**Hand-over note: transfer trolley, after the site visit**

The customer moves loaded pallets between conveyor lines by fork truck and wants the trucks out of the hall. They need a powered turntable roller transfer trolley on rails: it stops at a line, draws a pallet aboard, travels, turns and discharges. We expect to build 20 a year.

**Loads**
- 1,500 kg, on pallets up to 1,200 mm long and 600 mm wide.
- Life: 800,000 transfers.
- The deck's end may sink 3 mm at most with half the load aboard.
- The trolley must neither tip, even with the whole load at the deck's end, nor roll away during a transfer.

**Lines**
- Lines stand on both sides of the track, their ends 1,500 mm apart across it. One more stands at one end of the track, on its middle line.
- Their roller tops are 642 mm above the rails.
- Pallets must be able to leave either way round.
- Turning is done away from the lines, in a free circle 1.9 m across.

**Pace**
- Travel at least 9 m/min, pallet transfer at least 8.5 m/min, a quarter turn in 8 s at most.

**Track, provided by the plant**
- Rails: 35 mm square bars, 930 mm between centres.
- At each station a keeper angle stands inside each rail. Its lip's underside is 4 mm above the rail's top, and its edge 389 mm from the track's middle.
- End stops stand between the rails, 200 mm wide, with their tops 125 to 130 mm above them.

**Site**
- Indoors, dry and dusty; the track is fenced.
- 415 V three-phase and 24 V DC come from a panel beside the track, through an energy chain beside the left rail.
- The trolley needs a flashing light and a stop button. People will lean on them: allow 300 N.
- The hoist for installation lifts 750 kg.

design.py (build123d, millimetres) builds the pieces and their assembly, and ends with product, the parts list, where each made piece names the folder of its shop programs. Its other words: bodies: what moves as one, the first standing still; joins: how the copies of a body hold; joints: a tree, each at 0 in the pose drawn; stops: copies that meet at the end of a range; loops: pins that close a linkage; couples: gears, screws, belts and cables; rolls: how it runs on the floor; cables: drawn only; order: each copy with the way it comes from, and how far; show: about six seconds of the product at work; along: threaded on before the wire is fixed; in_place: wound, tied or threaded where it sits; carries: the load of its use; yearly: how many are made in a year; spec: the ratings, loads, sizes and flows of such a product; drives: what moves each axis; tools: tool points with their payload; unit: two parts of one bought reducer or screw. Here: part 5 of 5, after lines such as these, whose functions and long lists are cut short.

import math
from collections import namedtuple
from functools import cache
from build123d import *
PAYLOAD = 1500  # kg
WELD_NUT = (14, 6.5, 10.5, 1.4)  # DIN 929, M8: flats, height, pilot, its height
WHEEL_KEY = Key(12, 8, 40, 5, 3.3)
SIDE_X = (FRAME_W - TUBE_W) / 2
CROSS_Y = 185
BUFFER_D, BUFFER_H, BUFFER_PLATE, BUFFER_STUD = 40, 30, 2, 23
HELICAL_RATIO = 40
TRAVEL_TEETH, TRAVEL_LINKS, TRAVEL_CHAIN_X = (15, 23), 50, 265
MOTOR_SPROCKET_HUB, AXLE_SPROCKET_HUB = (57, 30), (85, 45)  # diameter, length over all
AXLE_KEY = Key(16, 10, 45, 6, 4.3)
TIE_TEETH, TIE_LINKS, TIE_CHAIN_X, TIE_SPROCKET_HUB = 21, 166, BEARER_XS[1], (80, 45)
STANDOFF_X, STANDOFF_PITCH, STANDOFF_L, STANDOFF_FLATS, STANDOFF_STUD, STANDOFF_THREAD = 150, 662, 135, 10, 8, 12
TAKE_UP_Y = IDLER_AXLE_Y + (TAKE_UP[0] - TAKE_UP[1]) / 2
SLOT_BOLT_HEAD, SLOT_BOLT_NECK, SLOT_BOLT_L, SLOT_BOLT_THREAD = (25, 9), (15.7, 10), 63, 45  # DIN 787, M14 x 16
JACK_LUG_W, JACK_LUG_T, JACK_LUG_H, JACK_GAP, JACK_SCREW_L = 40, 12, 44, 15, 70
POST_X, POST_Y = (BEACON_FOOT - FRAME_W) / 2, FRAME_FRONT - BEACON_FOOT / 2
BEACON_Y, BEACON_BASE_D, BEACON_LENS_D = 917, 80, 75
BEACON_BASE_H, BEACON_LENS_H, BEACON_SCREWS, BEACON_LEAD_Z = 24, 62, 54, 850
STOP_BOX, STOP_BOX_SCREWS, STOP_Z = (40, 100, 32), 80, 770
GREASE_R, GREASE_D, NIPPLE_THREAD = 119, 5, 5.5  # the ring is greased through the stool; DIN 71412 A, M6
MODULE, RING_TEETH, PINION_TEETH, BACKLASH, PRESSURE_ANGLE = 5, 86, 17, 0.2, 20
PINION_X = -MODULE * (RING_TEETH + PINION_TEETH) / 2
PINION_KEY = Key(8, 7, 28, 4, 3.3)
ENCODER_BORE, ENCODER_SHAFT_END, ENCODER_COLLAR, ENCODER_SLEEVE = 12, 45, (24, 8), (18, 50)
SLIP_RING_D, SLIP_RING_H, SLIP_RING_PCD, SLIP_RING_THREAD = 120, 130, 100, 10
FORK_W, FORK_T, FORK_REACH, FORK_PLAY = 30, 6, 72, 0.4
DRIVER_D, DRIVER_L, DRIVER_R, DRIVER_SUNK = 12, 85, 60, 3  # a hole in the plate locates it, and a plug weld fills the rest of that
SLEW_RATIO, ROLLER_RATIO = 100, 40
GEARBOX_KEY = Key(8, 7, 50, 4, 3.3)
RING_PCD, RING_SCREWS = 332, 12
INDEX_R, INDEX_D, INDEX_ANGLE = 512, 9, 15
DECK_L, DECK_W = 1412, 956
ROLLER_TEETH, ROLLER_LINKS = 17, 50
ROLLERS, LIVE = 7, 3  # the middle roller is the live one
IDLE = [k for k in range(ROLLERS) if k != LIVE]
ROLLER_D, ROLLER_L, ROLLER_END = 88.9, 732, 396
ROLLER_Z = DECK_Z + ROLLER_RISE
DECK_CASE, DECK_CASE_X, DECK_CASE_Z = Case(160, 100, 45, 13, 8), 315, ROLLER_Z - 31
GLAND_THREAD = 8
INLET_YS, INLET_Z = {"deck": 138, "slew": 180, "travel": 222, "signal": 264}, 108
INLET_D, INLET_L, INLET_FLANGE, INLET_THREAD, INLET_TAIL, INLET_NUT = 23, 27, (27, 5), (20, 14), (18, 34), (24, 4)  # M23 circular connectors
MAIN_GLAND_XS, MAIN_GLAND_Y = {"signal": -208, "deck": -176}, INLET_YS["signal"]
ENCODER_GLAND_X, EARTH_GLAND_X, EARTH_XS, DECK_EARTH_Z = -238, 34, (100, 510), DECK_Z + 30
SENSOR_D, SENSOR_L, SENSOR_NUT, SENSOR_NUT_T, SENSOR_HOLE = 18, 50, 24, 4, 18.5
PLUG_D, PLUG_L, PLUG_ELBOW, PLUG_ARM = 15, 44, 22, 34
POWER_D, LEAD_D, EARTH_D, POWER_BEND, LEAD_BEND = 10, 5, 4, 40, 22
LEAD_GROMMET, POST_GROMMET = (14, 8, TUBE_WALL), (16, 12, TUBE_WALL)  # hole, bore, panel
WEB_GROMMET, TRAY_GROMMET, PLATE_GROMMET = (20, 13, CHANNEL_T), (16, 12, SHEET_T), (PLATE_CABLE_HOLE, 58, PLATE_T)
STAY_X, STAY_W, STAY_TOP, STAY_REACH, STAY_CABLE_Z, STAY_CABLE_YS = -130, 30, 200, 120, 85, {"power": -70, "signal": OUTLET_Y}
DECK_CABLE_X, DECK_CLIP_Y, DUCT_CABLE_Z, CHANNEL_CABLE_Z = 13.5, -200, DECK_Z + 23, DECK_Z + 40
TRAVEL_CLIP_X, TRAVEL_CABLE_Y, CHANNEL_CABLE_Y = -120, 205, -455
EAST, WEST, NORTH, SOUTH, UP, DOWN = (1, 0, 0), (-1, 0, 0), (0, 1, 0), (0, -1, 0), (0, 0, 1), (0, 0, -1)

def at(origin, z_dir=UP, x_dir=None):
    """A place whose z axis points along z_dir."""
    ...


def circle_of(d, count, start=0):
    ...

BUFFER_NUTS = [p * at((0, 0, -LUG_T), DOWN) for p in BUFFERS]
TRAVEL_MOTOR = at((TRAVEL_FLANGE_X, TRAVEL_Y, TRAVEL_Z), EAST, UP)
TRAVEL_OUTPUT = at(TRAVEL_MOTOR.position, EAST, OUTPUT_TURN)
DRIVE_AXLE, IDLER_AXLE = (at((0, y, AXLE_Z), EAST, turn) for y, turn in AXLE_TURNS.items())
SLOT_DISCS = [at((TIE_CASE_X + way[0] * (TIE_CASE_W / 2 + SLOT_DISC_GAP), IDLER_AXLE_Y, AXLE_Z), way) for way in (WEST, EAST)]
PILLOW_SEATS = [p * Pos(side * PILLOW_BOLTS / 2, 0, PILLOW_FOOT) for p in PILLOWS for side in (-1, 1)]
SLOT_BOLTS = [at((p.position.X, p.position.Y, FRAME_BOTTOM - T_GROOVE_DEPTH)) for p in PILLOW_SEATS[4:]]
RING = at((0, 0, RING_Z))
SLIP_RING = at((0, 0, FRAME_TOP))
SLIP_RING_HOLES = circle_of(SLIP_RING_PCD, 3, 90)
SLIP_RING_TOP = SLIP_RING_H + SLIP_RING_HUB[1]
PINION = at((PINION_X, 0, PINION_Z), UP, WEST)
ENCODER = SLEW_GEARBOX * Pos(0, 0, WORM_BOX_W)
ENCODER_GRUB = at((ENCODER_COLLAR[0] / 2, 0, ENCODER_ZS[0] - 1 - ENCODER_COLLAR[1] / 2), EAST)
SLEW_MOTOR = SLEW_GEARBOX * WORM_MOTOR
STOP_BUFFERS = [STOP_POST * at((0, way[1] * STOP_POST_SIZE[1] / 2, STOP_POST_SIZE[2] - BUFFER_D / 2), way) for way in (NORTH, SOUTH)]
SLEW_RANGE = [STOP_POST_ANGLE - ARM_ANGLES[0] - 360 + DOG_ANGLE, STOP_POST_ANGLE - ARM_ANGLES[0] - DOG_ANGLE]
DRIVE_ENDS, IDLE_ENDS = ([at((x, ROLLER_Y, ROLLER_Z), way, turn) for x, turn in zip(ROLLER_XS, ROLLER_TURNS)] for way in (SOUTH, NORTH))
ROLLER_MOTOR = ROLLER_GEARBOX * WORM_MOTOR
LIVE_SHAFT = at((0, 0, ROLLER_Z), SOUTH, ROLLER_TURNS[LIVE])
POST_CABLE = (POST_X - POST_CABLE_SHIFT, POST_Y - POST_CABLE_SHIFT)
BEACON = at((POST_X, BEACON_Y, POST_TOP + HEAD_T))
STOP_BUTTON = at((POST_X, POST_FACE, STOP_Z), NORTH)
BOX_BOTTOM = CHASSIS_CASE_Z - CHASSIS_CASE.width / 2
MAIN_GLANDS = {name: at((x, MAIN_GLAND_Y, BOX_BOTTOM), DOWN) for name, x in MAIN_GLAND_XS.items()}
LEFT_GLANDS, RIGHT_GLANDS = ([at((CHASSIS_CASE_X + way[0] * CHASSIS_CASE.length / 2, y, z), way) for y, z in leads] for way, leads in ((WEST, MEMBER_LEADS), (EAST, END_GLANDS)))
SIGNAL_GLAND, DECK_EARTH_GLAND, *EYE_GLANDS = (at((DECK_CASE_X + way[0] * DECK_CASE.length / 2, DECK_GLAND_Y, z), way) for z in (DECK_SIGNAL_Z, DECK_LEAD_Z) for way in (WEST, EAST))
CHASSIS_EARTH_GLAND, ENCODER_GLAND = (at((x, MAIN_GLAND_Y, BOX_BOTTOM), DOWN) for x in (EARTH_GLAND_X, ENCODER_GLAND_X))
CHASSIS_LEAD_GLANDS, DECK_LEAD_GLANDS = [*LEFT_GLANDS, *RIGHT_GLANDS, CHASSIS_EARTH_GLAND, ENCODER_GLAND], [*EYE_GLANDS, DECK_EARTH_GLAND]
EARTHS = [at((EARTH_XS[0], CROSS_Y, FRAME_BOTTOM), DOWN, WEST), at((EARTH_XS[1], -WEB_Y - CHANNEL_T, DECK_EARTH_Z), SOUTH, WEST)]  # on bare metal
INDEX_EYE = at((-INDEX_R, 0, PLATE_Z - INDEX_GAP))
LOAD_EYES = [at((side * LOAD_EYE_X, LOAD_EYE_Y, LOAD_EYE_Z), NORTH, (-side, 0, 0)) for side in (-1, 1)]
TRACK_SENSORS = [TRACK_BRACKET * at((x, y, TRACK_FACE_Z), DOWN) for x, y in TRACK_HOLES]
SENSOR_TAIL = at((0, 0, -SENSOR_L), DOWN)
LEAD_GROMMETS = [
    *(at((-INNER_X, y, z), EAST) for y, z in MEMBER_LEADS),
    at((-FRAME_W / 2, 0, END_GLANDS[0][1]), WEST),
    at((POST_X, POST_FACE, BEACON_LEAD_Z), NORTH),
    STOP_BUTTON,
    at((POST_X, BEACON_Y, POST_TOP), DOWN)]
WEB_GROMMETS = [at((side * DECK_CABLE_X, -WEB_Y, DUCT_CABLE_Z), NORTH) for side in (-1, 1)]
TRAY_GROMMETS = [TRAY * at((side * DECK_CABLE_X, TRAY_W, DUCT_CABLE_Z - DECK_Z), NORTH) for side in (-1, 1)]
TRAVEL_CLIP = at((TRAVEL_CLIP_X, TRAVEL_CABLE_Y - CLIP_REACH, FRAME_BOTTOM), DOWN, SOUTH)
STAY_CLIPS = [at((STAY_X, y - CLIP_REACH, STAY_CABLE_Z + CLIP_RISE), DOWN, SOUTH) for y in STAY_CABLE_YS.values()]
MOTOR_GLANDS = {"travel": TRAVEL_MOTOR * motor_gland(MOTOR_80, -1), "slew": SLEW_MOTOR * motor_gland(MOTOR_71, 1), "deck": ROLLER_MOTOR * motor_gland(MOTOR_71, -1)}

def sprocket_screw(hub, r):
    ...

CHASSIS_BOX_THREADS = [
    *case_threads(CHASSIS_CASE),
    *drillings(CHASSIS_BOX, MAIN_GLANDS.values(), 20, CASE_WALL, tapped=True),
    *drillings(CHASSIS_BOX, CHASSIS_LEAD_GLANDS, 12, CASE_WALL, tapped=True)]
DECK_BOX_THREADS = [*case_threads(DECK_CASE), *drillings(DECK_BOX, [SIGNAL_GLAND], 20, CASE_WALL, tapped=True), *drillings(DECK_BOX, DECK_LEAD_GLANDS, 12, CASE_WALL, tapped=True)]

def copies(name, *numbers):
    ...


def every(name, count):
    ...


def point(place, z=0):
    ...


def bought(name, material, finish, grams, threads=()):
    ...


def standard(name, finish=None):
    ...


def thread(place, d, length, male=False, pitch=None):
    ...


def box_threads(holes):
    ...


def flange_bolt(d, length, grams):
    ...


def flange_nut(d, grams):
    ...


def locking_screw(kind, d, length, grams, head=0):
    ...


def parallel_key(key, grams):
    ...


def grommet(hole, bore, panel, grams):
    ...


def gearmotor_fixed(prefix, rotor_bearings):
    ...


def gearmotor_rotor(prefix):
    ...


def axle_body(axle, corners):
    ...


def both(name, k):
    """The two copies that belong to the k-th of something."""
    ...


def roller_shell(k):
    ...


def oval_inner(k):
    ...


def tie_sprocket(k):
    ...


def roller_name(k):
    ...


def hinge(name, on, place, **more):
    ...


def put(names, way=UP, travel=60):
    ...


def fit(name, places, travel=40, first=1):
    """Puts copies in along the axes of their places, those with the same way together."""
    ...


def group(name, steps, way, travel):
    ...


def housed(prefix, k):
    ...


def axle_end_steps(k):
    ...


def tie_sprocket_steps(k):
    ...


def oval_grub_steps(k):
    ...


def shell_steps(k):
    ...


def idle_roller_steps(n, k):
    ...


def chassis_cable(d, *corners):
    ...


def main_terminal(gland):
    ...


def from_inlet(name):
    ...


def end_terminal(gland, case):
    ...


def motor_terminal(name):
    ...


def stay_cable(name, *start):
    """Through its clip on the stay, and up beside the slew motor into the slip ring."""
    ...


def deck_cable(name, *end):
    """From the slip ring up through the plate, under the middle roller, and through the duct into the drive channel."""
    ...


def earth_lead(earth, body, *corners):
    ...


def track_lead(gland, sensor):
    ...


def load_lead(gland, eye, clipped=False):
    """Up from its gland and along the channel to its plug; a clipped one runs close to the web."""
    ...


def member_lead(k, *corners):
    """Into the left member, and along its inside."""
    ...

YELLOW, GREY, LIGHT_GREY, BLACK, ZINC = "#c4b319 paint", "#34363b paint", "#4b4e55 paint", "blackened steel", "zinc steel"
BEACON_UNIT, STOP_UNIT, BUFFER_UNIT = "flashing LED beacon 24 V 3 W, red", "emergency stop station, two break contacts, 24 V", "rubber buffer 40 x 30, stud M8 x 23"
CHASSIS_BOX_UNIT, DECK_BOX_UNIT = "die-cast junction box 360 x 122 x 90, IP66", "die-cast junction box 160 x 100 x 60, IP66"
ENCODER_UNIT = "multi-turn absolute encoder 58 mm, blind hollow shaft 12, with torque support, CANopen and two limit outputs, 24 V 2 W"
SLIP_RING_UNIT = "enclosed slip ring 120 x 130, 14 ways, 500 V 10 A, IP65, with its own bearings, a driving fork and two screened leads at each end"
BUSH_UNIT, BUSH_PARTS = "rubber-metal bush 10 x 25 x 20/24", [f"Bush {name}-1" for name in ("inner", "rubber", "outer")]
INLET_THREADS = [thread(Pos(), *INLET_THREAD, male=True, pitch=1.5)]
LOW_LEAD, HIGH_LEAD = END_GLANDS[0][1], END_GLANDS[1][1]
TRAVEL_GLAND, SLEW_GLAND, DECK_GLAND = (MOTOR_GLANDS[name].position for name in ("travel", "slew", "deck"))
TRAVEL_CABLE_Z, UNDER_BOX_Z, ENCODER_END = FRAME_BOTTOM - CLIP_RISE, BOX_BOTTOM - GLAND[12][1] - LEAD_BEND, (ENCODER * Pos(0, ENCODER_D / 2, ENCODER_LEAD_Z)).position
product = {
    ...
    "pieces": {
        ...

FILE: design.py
        "Circlip": bought("shaft circlip DIN 471 25 x 1.2, groove 23.9 x 1.3", "spring steel", BLACK, 1.9),
        "Axle sprocket": bought("sprocket 10B-1, 23 teeth, bore 55 with keyway", "steel", BLACK, 1300, [thread(sprocket_screw(AXLE_SPROCKET_HUB, AXLE_SPROCKET_HUB[0] / 2), 8, 10.5)]),
        "Motor sprocket": bought("sprocket 10B-1, 15 teeth, bore 25 with keyway", "steel", BLACK, 600, [thread(sprocket_screw(MOTOR_SPROCKET_HUB, MOTOR_SPROCKET_HUB[0] / 2), 8, 12.5)]),
        "Travel chain": bought(f"roller chain 10B-1, {TRAVEL_LINKS} links with joining link", "steel", "steel", 754),
        "Tie sprocket": bought(f"sprocket 10B-1, {TIE_TEETH} teeth, bore 55 with keyway", "steel", BLACK, 1100, [thread(sprocket_screw(TIE_SPROCKET_HUB, TIE_SPROCKET_HUB[0] / 2), 8, 8)]),
        "Tie chain": bought(f"roller chain 10B-1, {TIE_LINKS} links with joining link", "steel", "steel", 2530),
        "Bush inner": bought(BUSH_UNIT, "steel", ZINC, 18),
        "Bush rubber": bought(BUSH_UNIT, "rubber NR", "black rubber", 5),
        "Bush outer": bought(BUSH_UNIT, "steel", ZINC, 18),
        "Roller chain": bought(f"roller chain 08B-1, {ROLLER_LINKS} links with joining link", "steel", "steel", 445),
        "Buffer stud": bought(BUFFER_UNIT, "steel", ZINC, 28, [thread(Pos(), 8, BUFFER_STUD, male=True)]),
        "Buffer rubber": bought(BUFFER_UNIT, "rubber NR", "black rubber", 40),
        "Grease nipple": bought("straight cone-head grease nipple, M6 x 1", "steel", ZINC, 3, [thread(Pos(), 6, NIPPLE_THREAD, male=True)]),
        "Grease seal": standard("ORING 6x2"),
        "Ring dowel": standard("ISO2338 8x20"),
        "Wheel key": parallel_key(WHEEL_KEY, 28),
        "Axle key": parallel_key(AXLE_KEY, 52),
        "Pinion key": parallel_key(PINION_KEY, 12),
        "Gearbox key": parallel_key(GEARBOX_KEY, 21),

        # The cap screws of the ring, the bearings, the channels, the axles and the gearboxes go in with thread locker, which is no piece
        "Cover screw": bought("flanged button head screw ISO 7380-2 M5x8", "steel", YELLOW, 3, [thread(Pos(), 5, 8, male=True)]),
        "Guard screw": standard("ISO7380 M8x16", YELLOW),
        "Weld nut": bought("hexagon weld nut DIN 929 M8, unplated", "steel", YELLOW, 6, [thread(at((0, 0, -WELD_NUT[3]), DOWN), 8, WELD_NUT[1] + WELD_NUT[3])]),
        "Tray screw": standard("ISO4762 M5x8"),
        "Buffer nut": flange_nut(8, 7),
        "Standoff": bought("male-female hexagon standoff M6 x 135 + 8, 10 across flats", "steel", ZINC, 91, [thread(Pos(), 6, STANDOFF_STUD, male=True), thread(Pos(0, 0, STANDOFF_L), 6, STANDOFF_THREAD)]),
        "Case screw": standard("ISO7380 M6x10"),
        "Pillow grub screw": standard("ISO4026 M8x6"),
        "Pillow screw": flange_bolt(14, 35, 76),
        "Slot bolt": bought(f"T-slot bolt DIN 787 M14 x 16 x {SLOT_BOLT_L}, 8.8", "steel", BLACK, 120, [thread(Pos(0, 0, SLOT_BOLT_THREAD - SLOT_BOLT_L), 14, SLOT_BOLT_THREAD, male=True)]),
        "Pillow nut": flange_nut(14, 30),
        "Jack screw": standard(f"ISO4017 M12x{JACK_SCREW_L}"),
        "Jack nut": flange_nut(12, 19),
        "Guide screw": standard("ISO4762 M5x16"),
        "Wear strip screw": locking_screw("countersunk socket screw ISO 10642", 4, 12, 1.5, head=2.5),
        "Wear strip nut": standard("ISO4032 M4"),
        "Slip ring screw": standard("ISO4762 M5x12"),
        "Bridge screw": standard("ISO4762 M6x16"),
        "Duct screw": standard("ISO4762 M5x10"),
        "Collar screw": locking_screw("set screw ISO 4026", 8, 8, 2),
        "Wheel screw": locking_screw("countersunk socket screw ISO 10642", 10, 30, 22, head=6.2),
        "Sprocket screw": locking_screw("set screw ISO 4026", 8, 10, 3),
        "Gearmotor bolt": flange_bolt(10, 40, 40),
        "Gearmotor nut": flange_nut(10, 11),
        "Stool screw": flange_bolt(12, 80, 95),
        "Ring screw": standard("ISO4762 M12x60", BLACK),
        "Plate plug": standard("ISO4762 M12x20", BLACK),
        "Slew plate bolt": flange_bolt(10, 30, 34),
        "Slew gearbox screw": standard("ISO4762 M8x60"),
        "Shaft screw": locking_screw("countersunk socket screw ISO 10642", 8, 25, 11, head=5),
        "Oval grub screw": standard("ISO4026 M6x5"),
        "Roller bearing screw": standard("ISO4762 M12x35", BLACK),
        "Roller bearing nut": flange_nut(12, 19),
        "Pinion bearing washer": standard("ISO7089 M12"),
        "Pinion bearing screw": standard("ISO4762 M12x30"),
        "Foot screw": standard("ISO4762 M8x16"),
        "Axle bolt": flange_bolt(8, 25, 19),
        "Axle screw": standard("ISO4762 M8x20"),
        "Pillar screw": flange_bolt(10, 40, 40),
        "Encoder grub screw": standard("ISO4026 M4x6"),
        "Encoder screw": standard("ISO4762 M8x40"),
        "Roller gearbox screw": standard("ISO4762 M8x55"),
        "Post screw": standard("ISO4762 M8x16", BLACK),
        "Beacon screw": standard("ISO4762 M5x16"),
        "Stop button screw": standard("ISO4762 M4x30"),
        "Box screw": standard("ISO4762 M5x12"),
        "Lid screw": standard("ISO4762 M5x16"),
        "Terminal screw": standard("ISO4762 M4x6"),
        "Bracket screw": standard("ISO4762 M5x10"),
        "Clip screw": standard("ISO4762 M5x8"),
        "Earth screw": standard("ISO4762 M5x8", ZINC),
        "Earth washer": standard("ISO7089 M5"),

        "Beacon base": bought(BEACON_UNIT, "ABS", "#c81010 plastic", 140, [thread(at((x, y, 0), DOWN), 5, 14) for x, y in circle_of(BEACON_SCREWS, 2)]),
        "Beacon lens": bought(BEACON_UNIT, "PC", "#ff0000 plastic", 50),
        "Stop button box": bought(STOP_UNIT, "PC", "#c4b319 plastic", 120),
        "Stop button head": bought(STOP_UNIT, "PA6", "#c81010 plastic", 20),
        "Chassis box": bought(CHASSIS_BOX_UNIT, "aluminium", LIGHT_GREY, 1250, box_threads(CHASSIS_BOX_THREADS)),
        "Chassis box gasket": bought(CHASSIS_BOX_UNIT, "rubber CR", "black rubber", 11),
        "Chassis box lid": bought(CHASSIS_BOX_UNIT, "aluminium", LIGHT_GREY, 700),
        "Chassis terminals": bought("row of 54 terminal blocks 2.5 mm2, 800 V 24 A, with earth terminals and a 2 A fuse for the sensors, on a DIN rail", "PA6", "grey plastic", 520),
        "Deck box": bought(DECK_BOX_UNIT, "aluminium", LIGHT_GREY, 520, box_threads(DECK_BOX_THREADS)),
        "Deck box gasket": bought(DECK_BOX_UNIT, "rubber CR", "black rubber", 6),
        "Deck box lid": bought(DECK_BOX_UNIT, "aluminium", LIGHT_GREY, 250),
        "Deck terminals": bought("row of 8 terminal blocks 2.5 mm2, 800 V 24 A, with earth terminal, on a DIN rail", "PA6", "grey plastic", 85),
        "Motor inlet": bought("screened power inlet M23, 8 pins, coded, 630 V 20 A, single-hole mounting, with cable clamp", "brass", "nickel", 95, INLET_THREADS),
        "Signal inlet": bought("screened signal inlet M23, 19 pins, 150 V 8 A, single-hole mounting, with cable clamp", "brass", "nickel", 95, INLET_THREADS),
        "Inlet nut": bought("toothed EMC lock nut M20 x 1.5", "brass", "nickel", 7, [thread(at((0, 0, 0), DOWN), INLET_THREAD[0], INLET_NUT[1], pitch=1.5)]),
        "Encoder body": bought(ENCODER_UNIT, "aluminium", "aluminium", 360),
        "Encoder hub": bought(ENCODER_UNIT, "steel", "steel", 45, [thread(ENCODER_GRUB, 4, (ENCODER_COLLAR[0] - ENCODER_BORE) / 2)]),
        "Slip ring stator": bought(SLIP_RING_UNIT, "aluminium", "aluminium", 1400, [thread(at((x, y, 0), DOWN), 5, SLIP_RING_THREAD) for x, y in SLIP_RING_HOLES]),
        "Slip ring rotor": bought(SLIP_RING_UNIT, "aluminium", "aluminium", 700),
        "Large gland": bought("EMC cable gland M20 x 1.5, with a contact spring for the screen", "brass", "nickel", 45, [thread(Pos(), 20, GLAND_THREAD, male=True, pitch=1.5)]),
        "Small gland": bought("cable gland M12 x 1.5", "PA6", "black plastic", 4, [thread(Pos(), 12, GLAND_THREAD, male=True, pitch=1.5)]),
        "Photocell": bought("photoelectric sensor M18, class 1 laser, diffuse with background suppression, 24 V PNP", "brass", "black plastic", 45, [thread(Pos(), SENSOR_D, SENSOR_L, True, 1), thread(Pos(0, 0, -SENSOR_L), 12, 12, True, 1)]),
        "Track sensor": bought("inductive proximity sensor M18, 24 V PNP", "brass", "nickel", 45, [thread(Pos(), SENSOR_D, SENSOR_L, True, 1), thread(Pos(0, 0, -SENSOR_L), 12, 12, True, 1)]),
        "Sensor nut": bought("lock nut M18 x 1", "brass", "nickel", 8, [thread(at((0, 0, 0), DOWN), SENSOR_D, SENSOR_NUT_T, pitch=1)]),
        "Straight plug": bought("sensor plug M12, 4 pins, keyed, straight", "TPU", "black plastic", 12, [thread(at((0, 0, 2), DOWN), 12, 10, pitch=1)]),
        "Angled plug": bought("sensor plug M12, 4 pins, keyed, angled", "TPU", "black plastic", 12, [thread(at((0, 0, 2), DOWN), 12, 10, pitch=1)]),
        "Lead grommet": grommet(*LEAD_GROMMET, 2),
        "Post grommet": grommet(*POST_GROMMET, 2),
        "Web grommet": grommet(*WEB_GROMMET, 3),
        "Tray grommet": grommet(*TRAY_GROMMET, 1),
        "Plate grommet": grommet(*PLATE_GROMMET, 24),
        "Cable clip": bought("P-clip for 10 mm cable", "PA6", "black plastic", 2),
        "Lead clip": bought("P-clip for 5 mm cable", "PA6", "black plastic", 1),
        "Earth terminal": bought("crimp ring terminal M5, 1.5-2.5 mm2", "copper", "tin", 1),
    },
    "bodies": {
        "chassis": ["Left member-1"],
        "travel": [*axle_body("Drive axle-1", (1, 2)), "Axle key-1", "Axle sprocket-1", "Sprocket screw-1", *tie_sprocket(1)],
        "idler axle": [*axle_body("Idler axle-1", (3, 4)), *tie_sprocket(2), *every("Slot disc", 2)],
        "travel output": ["Travel output shaft-1", "Motor sprocket-1", "Sprocket screw-2"],
        "travel rotor": gearmotor_rotor("Travel"),
        "pinion": [
            "Pinion shaft-1", *oval_inner(3), "Pinion-1", "Pinion key-1", "Gearbox key-1", "Slew worm wheel-1", "Slew limiter nut-1",
            "Shaft washer-1", "Shaft screw-1", "Encoder hub-1", "Encoder grub screw-1"],
        "slew rotor": gearmotor_rotor("Slew"),
        "slip ring": ["Slip ring rotor-1"],
        "deck": [
            "Turntable plate-1", "Ring pad-1", "Deck drum-1", *every("Deck arm", 4), "Stop dog-1", *every("Eye boss", 2), *every("Plate plug", 2),
            "Slewing ring outer-1", *every("Ring screw", RING_SCREWS), "Driver pin-1",
            "Drive channel-1", "Idle channel-1", *every("Axle strip", 4), *every("Weld nut", 8), *every("Foot screw", 8),
            *every("Roller axle", 6), *every("Roller bearing inner", 12), *every("Circlip", 12), *every("Axle bolt", 6), *every("Axle screw", 6), *every("Roller chain", 6),
            *every("Oval housing", 2), *every("Oval outer ring", 2), *every("Roller bearing screw", 4), *every("Roller bearing nut", 4),
            "Pillar-1", "Pillar screw-1", *BUSH_PARTS, "Gearbox plate-1", "Gearbox spacer-2", *every("Roller gearbox screw", 4), *gearmotor_fixed("Deck", 3),
            "Chain tray-1", *every("Tray screw", 4), "Cable duct-1", *every("Duct screw", 2), "Chain guard-1", "Motor hood-1", *every("Guard screw", 8),
            "Deck box-1", "Deck box gasket-1", "Deck box lid-1", "Deck terminals-1", *copies("Box screw", 5, 6, 7, 8), *copies("Lid screw", 5, 6, 7, 8), *copies("Terminal screw", 3, 4),
            *copies("Large gland", 3, 6), *copies("Small gland", 10, 11, 12), *copies("Photocell", 2, 3), *copies("Sensor nut", 11, 12, 13, 14), *every("Angled plug", 2),
            "Earth terminal-2", "Earth washer-2", "Earth screw-2",
            *every("Web grommet", 2), *every("Tray grommet", 2), "Plate grommet-1", *every("Cable clip", 2), *every("Lead clip", 2), *copies("Clip screw", 1, 2, 6, 7)],
        "rollers": [
            *roller_shell(LIVE), "Live shaft-1", "Gearbox key-3", "Sprocket screw-5", *oval_inner(1), *oval_inner(2),
            "Shaft sleeve-1", "Gearbox key-2", "Deck worm wheel-1", "Shaft washer-2", "Shaft screw-2"],
        **{roller_name(k): [*roller_shell(k), *both("Roller bearing outer", n)] for n, k in enumerate(IDLE, 1)},
        "deck rotor": gearmotor_rotor("Deck"),
    },
    "joins": [  # the welds are MIG fillets, and butt seams at the mitres; the weld nuts are projection welded
        *([f"{a} member-1", f"{b} member-1", "weld"] for a in ("Left", "Right") for b in ("Front", "Rear", "Front cross", "Rear cross")),
        *([bearer, other, "weld"] for bearer in every("Motor bearer", 2) for other in ("Front member-1", "Front cross member-1", "Motor base-1")),
        *([f"Cover rest-{k}", other, "weld"] for k in (1, 2) for other in (f"Motor bearer-{k}", "Cover rail-1")),
        ["Cover rail-1", "Right member-1", "weld"],
        *(["Beacon pad-1", f"{name} member-1", "weld"] for name in ("Left", "Front")),
        ["Cable stay-1", "Rear cross member-1", "weld"],
        ["Tow bracket-1", "Left member-1", "weld"],
        *([hook, "Left member-1" if k % 2 else "Right member-1", "weld"] for k, hook in enumerate(every("Hold-down hook", 4), 1)),
        *([side, "Chain pan-1", "weld"] for side in every("Pan side", 2)),
        *([f"{name}-{k}", f"{side} member-1", "weld"] for name in ("Bearing pad", "Take-up pad", "Jack lug") for k, side in ((1, "Left"), (2, "Right"))),
        *([disc, "Idler axle-1", "press"] for disc in every("Slot disc", 2)),
        *([lug, f"{end} member-1", "weld"] for k, end in ((1, "Front"), (2, "Rear")) for lug in both("Buffer lug", k)),
        *(["Ring seat-1", other, "weld"] for other in ("Front cross member-1", "Rear cross member-1", "Left member-1", "Stop post-1", "Pinion guard-1")),
        ["Ring dowel-1", "Ring stool-1", "press"],
        *(["Deck drum-1", other, "weld"] for other in ("Turntable plate-1", "Ring pad-1")),
        *([arm, other, "weld"] for arm in every("Deck arm", 4) for other in ("Turntable plate-1", "Deck drum-1", "Ring pad-1")),
        ["Stop dog-1", "Deck arm-1", "weld"],
        *([piece, "Turntable plate-1", "weld"] for piece in (*every("Eye boss", 2), "Driver pin-1")),
        *([nut, "Drive channel-1", "weld"] for nut in every("Weld nut", 8)),
        *([strip, f"{side} channel-1", "weld"] for k, side in ((1, "Drive"), (2, "Idle")) for strip in both("Axle strip", k)),
        *([piece, roller_shell(k)[0], "weld"] for k in range(ROLLERS) for piece in roller_shell(k)[1:]),
        ["Pillar-1", "Drive channel-1", "weld"],
        ["Bush outer-1", "Gearbox plate-1", "press"],
        *([ring, f"{head} head-{n}", "press"] for n in range(1, ROLLERS) for ring, head in zip(both("Roller bearing outer", n), ("Sprocket", "Bearing"))),
        *([clip, f"Roller axle-{n}", "snap"] for n in range(1, ROLLERS) for clip in both("Circlip", n)),
        *([f"Lead grommet-{k}", wall, "snap"] for k, wall in enumerate(["Left member-1"] * 4 + ["Beacon post-1", "Beacon post-1", "Beacon head-1"], 1)),
        *([ring, "Drive channel-1", "snap"] for ring in every("Web grommet", 2)),
        *([ring, "Chain tray-1", "snap"] for ring in every("Tray grommet", 2)),
        ["Plate grommet-1", "Turntable plate-1", "snap"],
        ["Post grommet-1", "Left member-1", "snap"],
        ["Beacon post-1", "Beacon foot-1", "weld"],
        ["Beacon head-1", "Beacon post-1", "weld"],
    ],
    "joints": [
        hinge("travel", "chassis", DRIVE_AXLE),
        hinge("idler axle", "chassis", IDLER_AXLE),
        hinge("travel output", "chassis", TRAVEL_MOTOR),
        hinge("travel rotor", "chassis", TRAVEL_MOTOR),
        hinge("slew", "chassis", RING, moves="deck", range=SLEW_RANGE),
        hinge("pinion", "chassis", PINION),
        hinge("slew rotor", "chassis", SLEW_MOTOR),
        hinge("slip ring", "chassis", SLIP_RING * Pos(0, 0, SLIP_RING_H)),
        *(hinge(roller_name(k), "deck", IDLE_ENDS[k]) for k in range(ROLLERS)),
        hinge("deck rotor", "deck", ROLLER_MOTOR),
    ],
    "stops": [{"joint": "slew", "at": end, "between": ["Stop dog-1", buffer]} for end, buffer in zip(SLEW_RANGE, copies("Buffer rubber", 5, 6))],
    "loops": [{"between": ["slip ring", "deck"], "type": "slot", "at": point(SLIP_RING * Pos(0, DRIVER_R), SLIP_RING_TOP - FORK_T / 2), "axis": list(UP), "along": list(NORTH)}],
    "couples": [
        {"follows": "travel output", "drive": "travel", "ratio": TRAVEL_TEETH[1] / TRAVEL_TEETH[0], "between": ["Motor sprocket-1", "Axle sprocket-1"], "belt": "Travel chain-1"},
        {"follows": "idler axle", "drive": "travel", "ratio": 1, "between": copies("Tie sprocket", 2, 1), "belt": "Tie chain-1"},
        {"follows": "travel rotor", "drive": "travel output", "ratio": HELICAL_RATIO, "between": ["Travel rotor-1", "Travel output shaft-1"], "unit": True},
        {"follows": "pinion", "drive": "slew", "ratio": -RING_TEETH / PINION_TEETH, "between": ["Pinion-1", "Slewing ring outer-1"]},
        {"follows": "slew rotor", "drive": "pinion", "ratio": SLEW_RATIO, "between": ["Slew rotor-1", "Slew worm wheel-1"], "unit": True},
        {"follows": "deck rotor", "drive": "rollers", "ratio": ROLLER_RATIO, "between": ["Deck rotor-1", "Deck worm wheel-1"], "unit": True},
        *({"follows": roller_name(k + way), "drive": roller_name(k), "ratio": 1, "between": [roller_shell(k + way)[-1], roller_shell(k)[-1]], "belt": f"Roller chain-{max(k, k + way)}"}
          for way in (-1, 1) for k in range(LIVE, LIVE + 3 * way, way)),
    ],
    "rolls": {"along": [0, 1, 0], "wheels": [["travel", "Wheel-1"], ["travel", "Wheel-2"], ["idler axle", "Wheel-3"], ["idler axle", "Wheel-4"]], "driven_by": "travel"},
    # At 1,400 rpm and 1.5 times the rated current at most; the worms pass 51% and 73%. The slew's gearbox sets its rating, and the limiter its peak.
    # With the payload, and up to speed in a second, travel asks 52 N m, the slew 130 and the rollers 65.
    "drives": [
        {"joint": "travel", "by": ["Travel stator-1", "Travel rotor-1"], "rated": 205, "peak": 305, "speed": 137, "brake": True},
        {"joint": "slew", "by": ["Slew stator-1", "Slew rotor-1"], "rated": 560, "peak": 670, "speed": 16, "brake": True},
        {"joint": "rollers", "by": ["Deck stator-1", "Deck rotor-1"], "rated": 74, "peak": 110, "speed": 205, "brake": True},
    ],
    "tools": [{"on": "Turntable plate-1", "at": [0, 0, ROLLER_Z + ROLLER_D / 2], "payload_kg": PAYLOAD}],
    "carries": [{"on": copies("Roller tube", 2, 3, 4, 5, 6), "newtons": round(9.81 * PAYLOAD)}],
    "spec": {
        "size": [DECK_L, None, None], "grams": 562000, "volts": 415,
        "loads": [{"on": f"Roller tube-{ROLLERS}", "newtons": round(9.81 * PAYLOAD / 2), "way": list(DOWN)}]},  # a pallet that is half on board
    # Rails, from the panel beside the track through an energy chain to the four inlets on the tow bracket:
    #   415 V three-phase from three inverters of 2.3 A each, which guard their motors against overload, behind the isolator, 6 A breakers and the safety relay's contactors;
    #   24 V DC, 5 A, behind a breaker, with a 2 A fuse for the sensors' leads; earth, with a lead of its own from each box to the chassis and to the deck.
    # Each motor cable (7 x 1 mm2 with earth) runs from an inlet of its own, and its screen is bonded all round there and in the motor's gland.
    # Travel motor 1.5 A and its brake 1 A: inverter 1 and brake relay 1, by the first cable.
    # Slew motor 1.1 A and its brake 0.8 A: inverter 2 and brake relay 2, by the second.
    # Deck motor 1.1 A and its brake 0.8 A: inverter 3 and brake relay 3, by the third.
    #   The third and fourth are the slip ring's own leads, ordered to length: eight ways for the third with its screen, six for the fourth; its housing is bonded to the earth ways.
    #   No cable bends as the deck turns.
    # The fifth cable (19 cores, screened) joins the signal inlet to the chassis terminals, which carry 24 V only.
    # Slew encoder, 80 mA: the controller's bus, by a lead. It knows the deck's angle after a power cut or a slip of the limiter,
    #   and its two limit outputs stop inverter 2 five degrees before each buffer.
    # Beacon, 0.13 A: a controller output. Stop button: two channels to the safety relay, which drops the contactors and the brake relays.
    #   The track is fenced; the gate's switch and the stop buttons at the panel and the stations are in the same circuit.
    "cables": [
        chassis_cable(POWER_D, *from_inlet("travel"), *((x, TRAVEL_CABLE_Y, TRAVEL_CABLE_Z) for x in (-270, TRAVEL_GLAND.X)), (TRAVEL_GLAND.X, TRAVEL_GLAND.Y, TRAVEL_CABLE_Z), motor_terminal("travel")),
        chassis_cable(POWER_D, from_inlet("slew")[0], (SLEW_GLAND.X, INLET_YS["slew"], INLET_Z), motor_terminal("slew")),
        stay_cable("power", *from_inlet("deck"), *((x, INLET_YS["deck"], STAY_CABLE_Z) for x in (-280, -205))),
        deck_cable("power", *((DECK_GLAND.X, y, CHANNEL_CABLE_Z) for y in (CHANNEL_CABLE_Y, DECK_GLAND.Y)), motor_terminal("deck")),
        stay_cable("signal", main_terminal(MAIN_GLANDS["deck"]), point(MAIN_GLANDS["deck"], BOX_BOTTOM - STAY_CABLE_Z)),
        deck_cable("signal", (140, CHANNEL_CABLE_Y, CHANNEL_CABLE_Z), point(SIGNAL_GLAND, 45), end_terminal(SIGNAL_GLAND, DECK_CASE)),
        chassis_cable(POWER_D, *from_inlet("signal"), (-280, MAIN_GLAND_Y, STAY_CABLE_Z), point(MAIN_GLANDS["signal"], BOX_BOTTOM - STAY_CABLE_Z), main_terminal(MAIN_GLANDS["signal"])),
        chassis_cable(LEAD_D, main_terminal(ENCODER_GLAND), point(ENCODER_GLAND, BOX_BOTTOM - UNDER_BOX_Z), (PINION_X, 120, UNDER_BOX_Z), (PINION_X, 70, ENCODER_END.Z), tuple(ENCODER_END)),
        load_lead(EYE_GLANDS[0], LOAD_EYES[0], clipped=True),
        load_lead(EYE_GLANDS[1], LOAD_EYES[1]),
        member_lead(0, (-SIDE_X, 0, LOW_LEAD), (-INDEX_R, 0, LOW_LEAD), point(INDEX_EYE * SENSOR_TAIL, PLUG_L)),
        member_lead(1, (-SIDE_X, 600, LOW_LEAD), (POST_CABLE[0], 700, LOW_LEAD), *((POST_CABLE[0], POST_CABLE[1] + 3, z) for z in (LOW_LEAD, STOP_Z)),
                    (POST_X, POST_CABLE[1] + 3, BEACON_LEAD_Z - 30), (POST_X, POST_CABLE[1] + 3, BEACON_LEAD_Z), (POST_X, BEACON_Y, BEACON_LEAD_Z), point(BEACON, 10)),
        member_lead(2, (-SIDE_X, 600, HIGH_LEAD), (POST_CABLE[0], 700, HIGH_LEAD), *((POST_CABLE[0], POST_CABLE[1] - 3, z) for z in (HIGH_LEAD, STOP_Z - 180)),
                    (POST_X, POST_CABLE[1] + 3, STOP_Z - 80), (POST_X, POST_CABLE[1] + 3, STOP_Z), point(STOP_BUTTON, 8)),
        *(track_lead(RIGHT_GLANDS[k], TRACK_SENSORS[k]) for k in range(4)),
        earth_lead(EARTHS[0], "chassis", main_terminal(CHASSIS_EARTH_GLAND), *((EARTH_GLAND_X, y, UNDER_BOX_Z) for y in (MAIN_GLAND_Y, CROSS_Y))),
        earth_lead(EARTHS[1], "deck", end_terminal(DECK_EARTH_GLAND, DECK_CASE), point(DECK_EARTH_GLAND, 42)),
    ],
    "order": [
        {"put": ["Left member-1"]},
        put(["Front cross member-1", "Rear cross member-1"], EAST),
        put(["Right member-1"], EAST),
        put(["Front member-1"], NORTH, 80),
        put(["Rear member-1"], SOUTH, 80),
        put(every("Motor bearer", 2), DOWN, 70),
        put(["Motor base-1", *every("Cover rest", 2)], UP, 130),
        put(["Cable stay-1"], DOWN),
        put(["Ring seat-1", "Cover rail-1", "Beacon pad-1"]),
        put(["Stop post-1", "Pinion guard-1"]),
        put([*every("Bearing pad", 2), *every("Take-up pad", 2), *every("Buffer lug", 4)], DOWN),
        put(every("Jack lug", 2), DOWN),
        put(["Tow bracket-1", *copies("Hold-down hook", 1, 3)], WEST),
        put(copies("Hold-down hook", 2, 4), EAST),
        *(put([*both("Buffer stud", k), *both("Buffer rubber", k)], way) for k, way in ((1, NORTH), (2, SOUTH))),
        *fit("Buffer nut", BUFFER_NUTS, 30),

        *(put([f"Buffer stud-{k}", f"Buffer rubber-{k}"], p.z_axis.direction, 30) for k, p in enumerate(STOP_BUFFERS, 5)),

        *group("travel gearmotor", [
            {"put": [*gearmotor_fixed("Travel", 2), *gearmotor_rotor("Travel"), "Travel output shaft-1"]},
            put(["Motor sprocket-1"], EAST),
            put(["Sprocket screw-2"], TRAVEL_OUTPUT.x_axis.direction, 30),
            put(["Large gland-4"], MOTOR_GLANDS["travel"].z_axis.direction, 20)], UP, 120),
        put(every("Gearmotor bolt", 4), UP, 160),
        put(every("Gearmotor nut", 4), DOWN, 200),
        *group("upper case", [{"put": ["Chain case-1"]}, put(["Chain guide-1"], DOWN), put(every("Guide screw", 3), EAST, 20)], DOWN, 90),
        put(every("Standoff", 3), DOWN, 80),
        *group("drive axle", [
            {"put": ["Drive axle-1"]},
            *tie_sprocket_steps(1),
            put(["Axle key-1"], DRIVE_AXLE.x_axis.direction, 20),
            put(["Axle sprocket-1"], EAST, 230),
            put(["Sprocket screw-1"], DRIVE_AXLE.x_axis.direction, 20),
            *axle_end_steps(1), *axle_end_steps(2)], DOWN, 100),
        *fit("Pillow screw", PILLOW_SEATS[:4], 90),
        *({"put": [f"Slot bolt-{k}"], "path": [[0, TAKE_UP_Y - p.position.Y, 0], [0, 0, -30]]} for k, p in enumerate(SLOT_BOLTS, 1)),
        *group("idler axle", [
            {"put": ["Idler axle-1"]},
            *tie_sprocket_steps(2),
            *fit("Slot disc", SLOT_DISCS, 620),
            *axle_end_steps(3), *axle_end_steps(4)], DOWN, 100),
        *({"put": [chain], "in_place": "wound"} for chain in ("Travel chain-1", "Tie chain-1")),
        *(step for k in (1, 2) for step in group(f"jack {k}", [{"put": [f"Jack screw-{k}"]}, put([f"Jack nut-{k}"], SOUTH, 50)], NORTH, 40)),
        *fit("Pillow nut", PILLOW_SEATS[4:], 90),
        *group("lower case", [
            {"put": ["Chain trough-1"]},
            put(["Wear strip-1"], UP, 80),
            put(every("Wear strip screw", 2), UP, 80),
            put(every("Wear strip nut", 2), DOWN, 20)], DOWN, 90),
        put(every("Case screw", 3), DOWN, 20),
        *group("chain pan", [{"put": ["Chain pan-1"]}, put(["Pan side-1"], WEST), put(["Pan side-2"], EAST)], DOWN, 160),
        put(copies("Cover screw", 4, 5, 6), DOWN, 20),

        put(["Ring stool-1"]),
        put(["Grease nipple-1"], EAST, 20),
        put(["Ring dowel-1"], UP, 20),
        *group("turntable", [
            {"put": ["Turntable plate-1"]},
            put(["Driver pin-1"], DOWN),
            put(["Deck drum-1", *every("Eye boss", 2)], DOWN),
            put(every("Deck arm", 4), DOWN, 100),
            put(["Ring pad-1", "Stop dog-1"], DOWN),
            put(every("Plate plug", 2), DOWN),
            put(["Slewing ring inner-1", "Slewing ring outer-1", "Slewing ring balls-1", *every("Slewing ring seal", 2)], DOWN),
            put([*every("Ring screw", RING_SCREWS), "Grease seal-1"], DOWN)], UP, 100),
        put([screw for screw in every("Stool screw", RING_SCREWS) if screw != "Stool screw-7"], DOWN, 300),
        {"put": ["Stool screw-7"], "path": [[0, 0, -150], [0, 40, 0], [0, 0, -150]]},  # round the cable stay
        put(["Plate grommet-1"], UP, 20),
        *group("slip ring unit", [
            {"put": ["Slip ring bridge-1"]},
            put(["Slip ring stator-1", "Slip ring rotor-1"]),
            put(every("Slip ring screw", 3), DOWN, 20)], DOWN, 320),
        put(every("Bridge screw", 2), DOWN, 20),
        *group("slew drive", [
            {"put": ["Slew plate-1"]},
            put(["Gearbox spacer-1"], DOWN),
            put([*gearmotor_fixed("Slew", 3), *gearmotor_rotor("Slew"), "Slew worm wheel-1", "Slew limiter nut-1"], DOWN),
            put(every("Slew gearbox screw", 4), UP, 70),
            put(["Large gland-5"], MOTOR_GLANDS["slew"].z_axis.direction, 20),
            *group("pinion shaft", [
                {"put": ["Pinion shaft-1"]},
                put(housed("Oval", 3), DOWN, 200),
                *oval_grub_steps(3),
                put(["Gearbox key-1", "Pinion key-1"], PINION.x_axis.direction, 15)], UP, 180),
            put(every("Pinion bearing washer", 2)),
            put(every("Pinion bearing screw", 2)),
            put(["Pinion-1"]),
            put(["Shaft washer-1"]),
            put(["Shaft screw-1"]),
            put(["Encoder body-1", "Encoder hub-1"], DOWN),
            put(["Encoder screw-1"], DOWN),
            *fit("Encoder grub screw", [ENCODER * ENCODER_GRUB], 10)], DOWN, 280),
        put(every("Slew plate bolt", 4), DOWN, 60),
        put(["Pinion lid-1"], WEST, 140),
        put(copies("Cover screw", 7, 8), WEST, 20),

        put(every("Cable clip", 2)),
        put(every("Clip screw", 2)),
        *group("drive side", [
            {"put": ["Drive channel-1"]},
            put(every("Weld nut", 8), DOWN, 20),
            put(both("Axle strip", 1), NORTH),
            put(["Pillar-1"], SOUTH, 70),
            put(housed("Oval", 1), SOUTH, 80),
            put(both("Roller bearing screw", 1), NORTH),
            put(both("Roller bearing nut", 1), SOUTH, 70)], UP, 60),
        {"put": every("Foot screw", 4), "path": [[0, 0, 20], [0, -60, 0]]},
        put(every("Lead clip", 2), SOUTH, 70),
        put(copies("Clip screw", 6, 7), SOUTH, 70),
        put(["Chain tray-1"], NORTH),
        put(every("Tray screw", 4)),
        *fit("Tray grommet", TRAY_GROMMETS, 12),
        *fit("Web grommet", WEB_GROMMETS, 12),
        put(["Cable duct-1"]),
        put(every("Duct screw", 2)),
        *group("live roller", [
            *shell_steps(LIVE),
            *group("live shaft", [{"put": ["Live shaft-1"]}, put(["Gearbox key-3"], LIVE_SHAFT.x_axis.direction, 15)], SOUTH, 900),
            put(["Sprocket screw-5"], LIVE_SHAFT.x_axis.direction, 15)], NORTH, 260),
        *group("idle side", [
            {"put": ["Idle channel-1"]},
            put(both("Axle strip", 2), SOUTH),
            put(housed("Oval", 2), NORTH, 80),
            put(both("Roller bearing screw", 2), SOUTH),
            put(both("Roller bearing nut", 2), NORTH, 70)], NORTH, 80),
        put(copies("Foot screw", 5, 6, 7, 8), UP, 30),
        *oval_grub_steps(1),
        *oval_grub_steps(2),
        *(step for n, k in enumerate(IDLE, 1) for step in idle_roller_steps(n, k)),
        put(every("Axle bolt", 6), SOUTH, 80),
        put(every("Axle screw", 6), NORTH, 80),
        put(["Shaft sleeve-1"], SOUTH, 190),
        put(["Gearbox key-2"], LIVE_SHAFT.x_axis.direction, 15),
        *group("roller drive", [
            {"put": [*gearmotor_fixed("Deck", 3), *gearmotor_rotor("Deck"), "Deck worm wheel-1"]},
            put(["Gearbox spacer-2"], NORTH),
            *group("torque arm", [{"put": ["Gearbox plate-1"]}, put(BUSH_PARTS, SOUTH, 30)], NORTH, 60),
            put(every("Roller gearbox screw", 4), NORTH),
            put(["Large gland-6"], MOTOR_GLANDS["deck"].z_axis.direction, 20)], SOUTH, 160),
        put(["Shaft washer-2", "Pillar screw-1"], SOUTH),
        put(["Shaft screw-2"], SOUTH),
        *({"put": [chain], "in_place": "wound"} for chain in every("Roller chain", ROLLERS - 1)),

        *fit("Lead grommet", LEAD_GROMMETS[:4], 12),
        put(["Post grommet-1"], UP, 20),
        *group("chassis box", [
            {"put": ["Chassis box-1"]},
            put(["Chassis terminals-1"], NORTH, 80),
            put(both("Terminal screw", 1), NORTH, 80),
            *fit("Large gland", MAIN_GLANDS.values(), 20),
            *fit("Small gland", CHASSIS_LEAD_GLANDS, 20)], DOWN, 140),
        put(every("Box screw", 4), NORTH, 80),
        put(["Chassis box gasket-1", "Chassis box lid-1"], NORTH),
        put(every("Lid screw", 4), NORTH),
        put([*every("Motor inlet", 3), "Signal inlet-1"], WEST),
        put(every("Inlet nut", 4), EAST, 40),
        *group("deck box", [
            {"put": ["Deck box-1"]},
            put(["Deck terminals-1"], SOUTH),
            put(both("Terminal screw", 2), SOUTH),
            *fit("Large gland", [SIGNAL_GLAND], 20, first=3),
            *fit("Small gland", DECK_LEAD_GLANDS, 20, first=10)], SOUTH, 80),
        put(copies("Box screw", 5, 6, 7, 8), SOUTH),
        put(["Deck box gasket-1", "Deck box lid-1"], SOUTH),
        put(copies("Lid screw", 5, 6, 7, 8), SOUTH),
        *(step for name in ("Earth terminal", "Earth washer", "Earth screw") for step in fit(name, EARTHS, 20)),
        put(["Side bracket-1"], WEST),
        *group("track sensors", [
            {"put": ["Track bracket-1"]},
            put(copies("Sensor nut", 3, 5, 7, 9), DOWN, 10),
            put(every("Track sensor", 4), UP, 40),
            put(copies("Sensor nut", 4, 6, 8, 10), UP, 45),
            *fit("Straight plug", [p * SENSOR_TAIL for p in TRACK_SENSORS], 20, first=2)], DOWN, 220),
        put(both("Bracket screw", 1), WEST, 220),
        {"put": both("Bracket screw", 2), "path": [[-130, 0, 0], [0, 0, -190]]},
        *(put(copies("Sensor nut", *numbers), way, 10) for numbers, way in (((1,), UP), ((11, 13), NORTH))),
        put(["Photocell-1"], DOWN, 40),
        put(copies("Photocell", 2, 3), SOUTH, 60),
        *(put(copies("Sensor nut", *numbers), way, 45) for numbers, way in (((2,), DOWN), ((12, 14), SOUTH))),
        *fit("Straight plug", [INDEX_EYE * SENSOR_TAIL], 20),
        put(every("Angled plug", 2), SOUTH, 20),
        *(step for name in ("Cable clip", "Clip screw") for step in fit(name, [TRAVEL_CLIP, *STAY_CLIPS], 20, first=3)),
        *group("beacon post", [
            {"put": ["Beacon foot-1"]},
            put(["Beacon post-1"]),
            put(["Beacon head-1"]),
            *fit("Lead grommet", LEAD_GROMMETS[4:], 12, first=5),
            put(["Beacon base-1", "Beacon lens-1"]),
            put(every("Beacon screw", 2), DOWN, 20),
            put(["Stop button box-1", "Stop button head-1"], NORTH),
            put(every("Stop button screw", 2), NORTH)], UP, 60),
        put(every("Post screw", 3)),

        put(["Chain guard-1"], UP, 190),
        put(["Motor hood-1"], UP, 220),
        put(every("Guard screw", 8)),
        put(["Drive cover-1"], UP, 120),
        put(every("Cover screw", 3)),
    ],
    "show": [
        {"light": True, "seconds": 0.3},
        {"move": {"rollers": 720}, "seconds": 1.2},
        {"move": {"travel": -540}, "seconds": 1.6},
        {"move": {"slew": 180}, "seconds": 2.2},
        {"move": {"rollers": 0}, "seconds": 1.2},
    ],
}
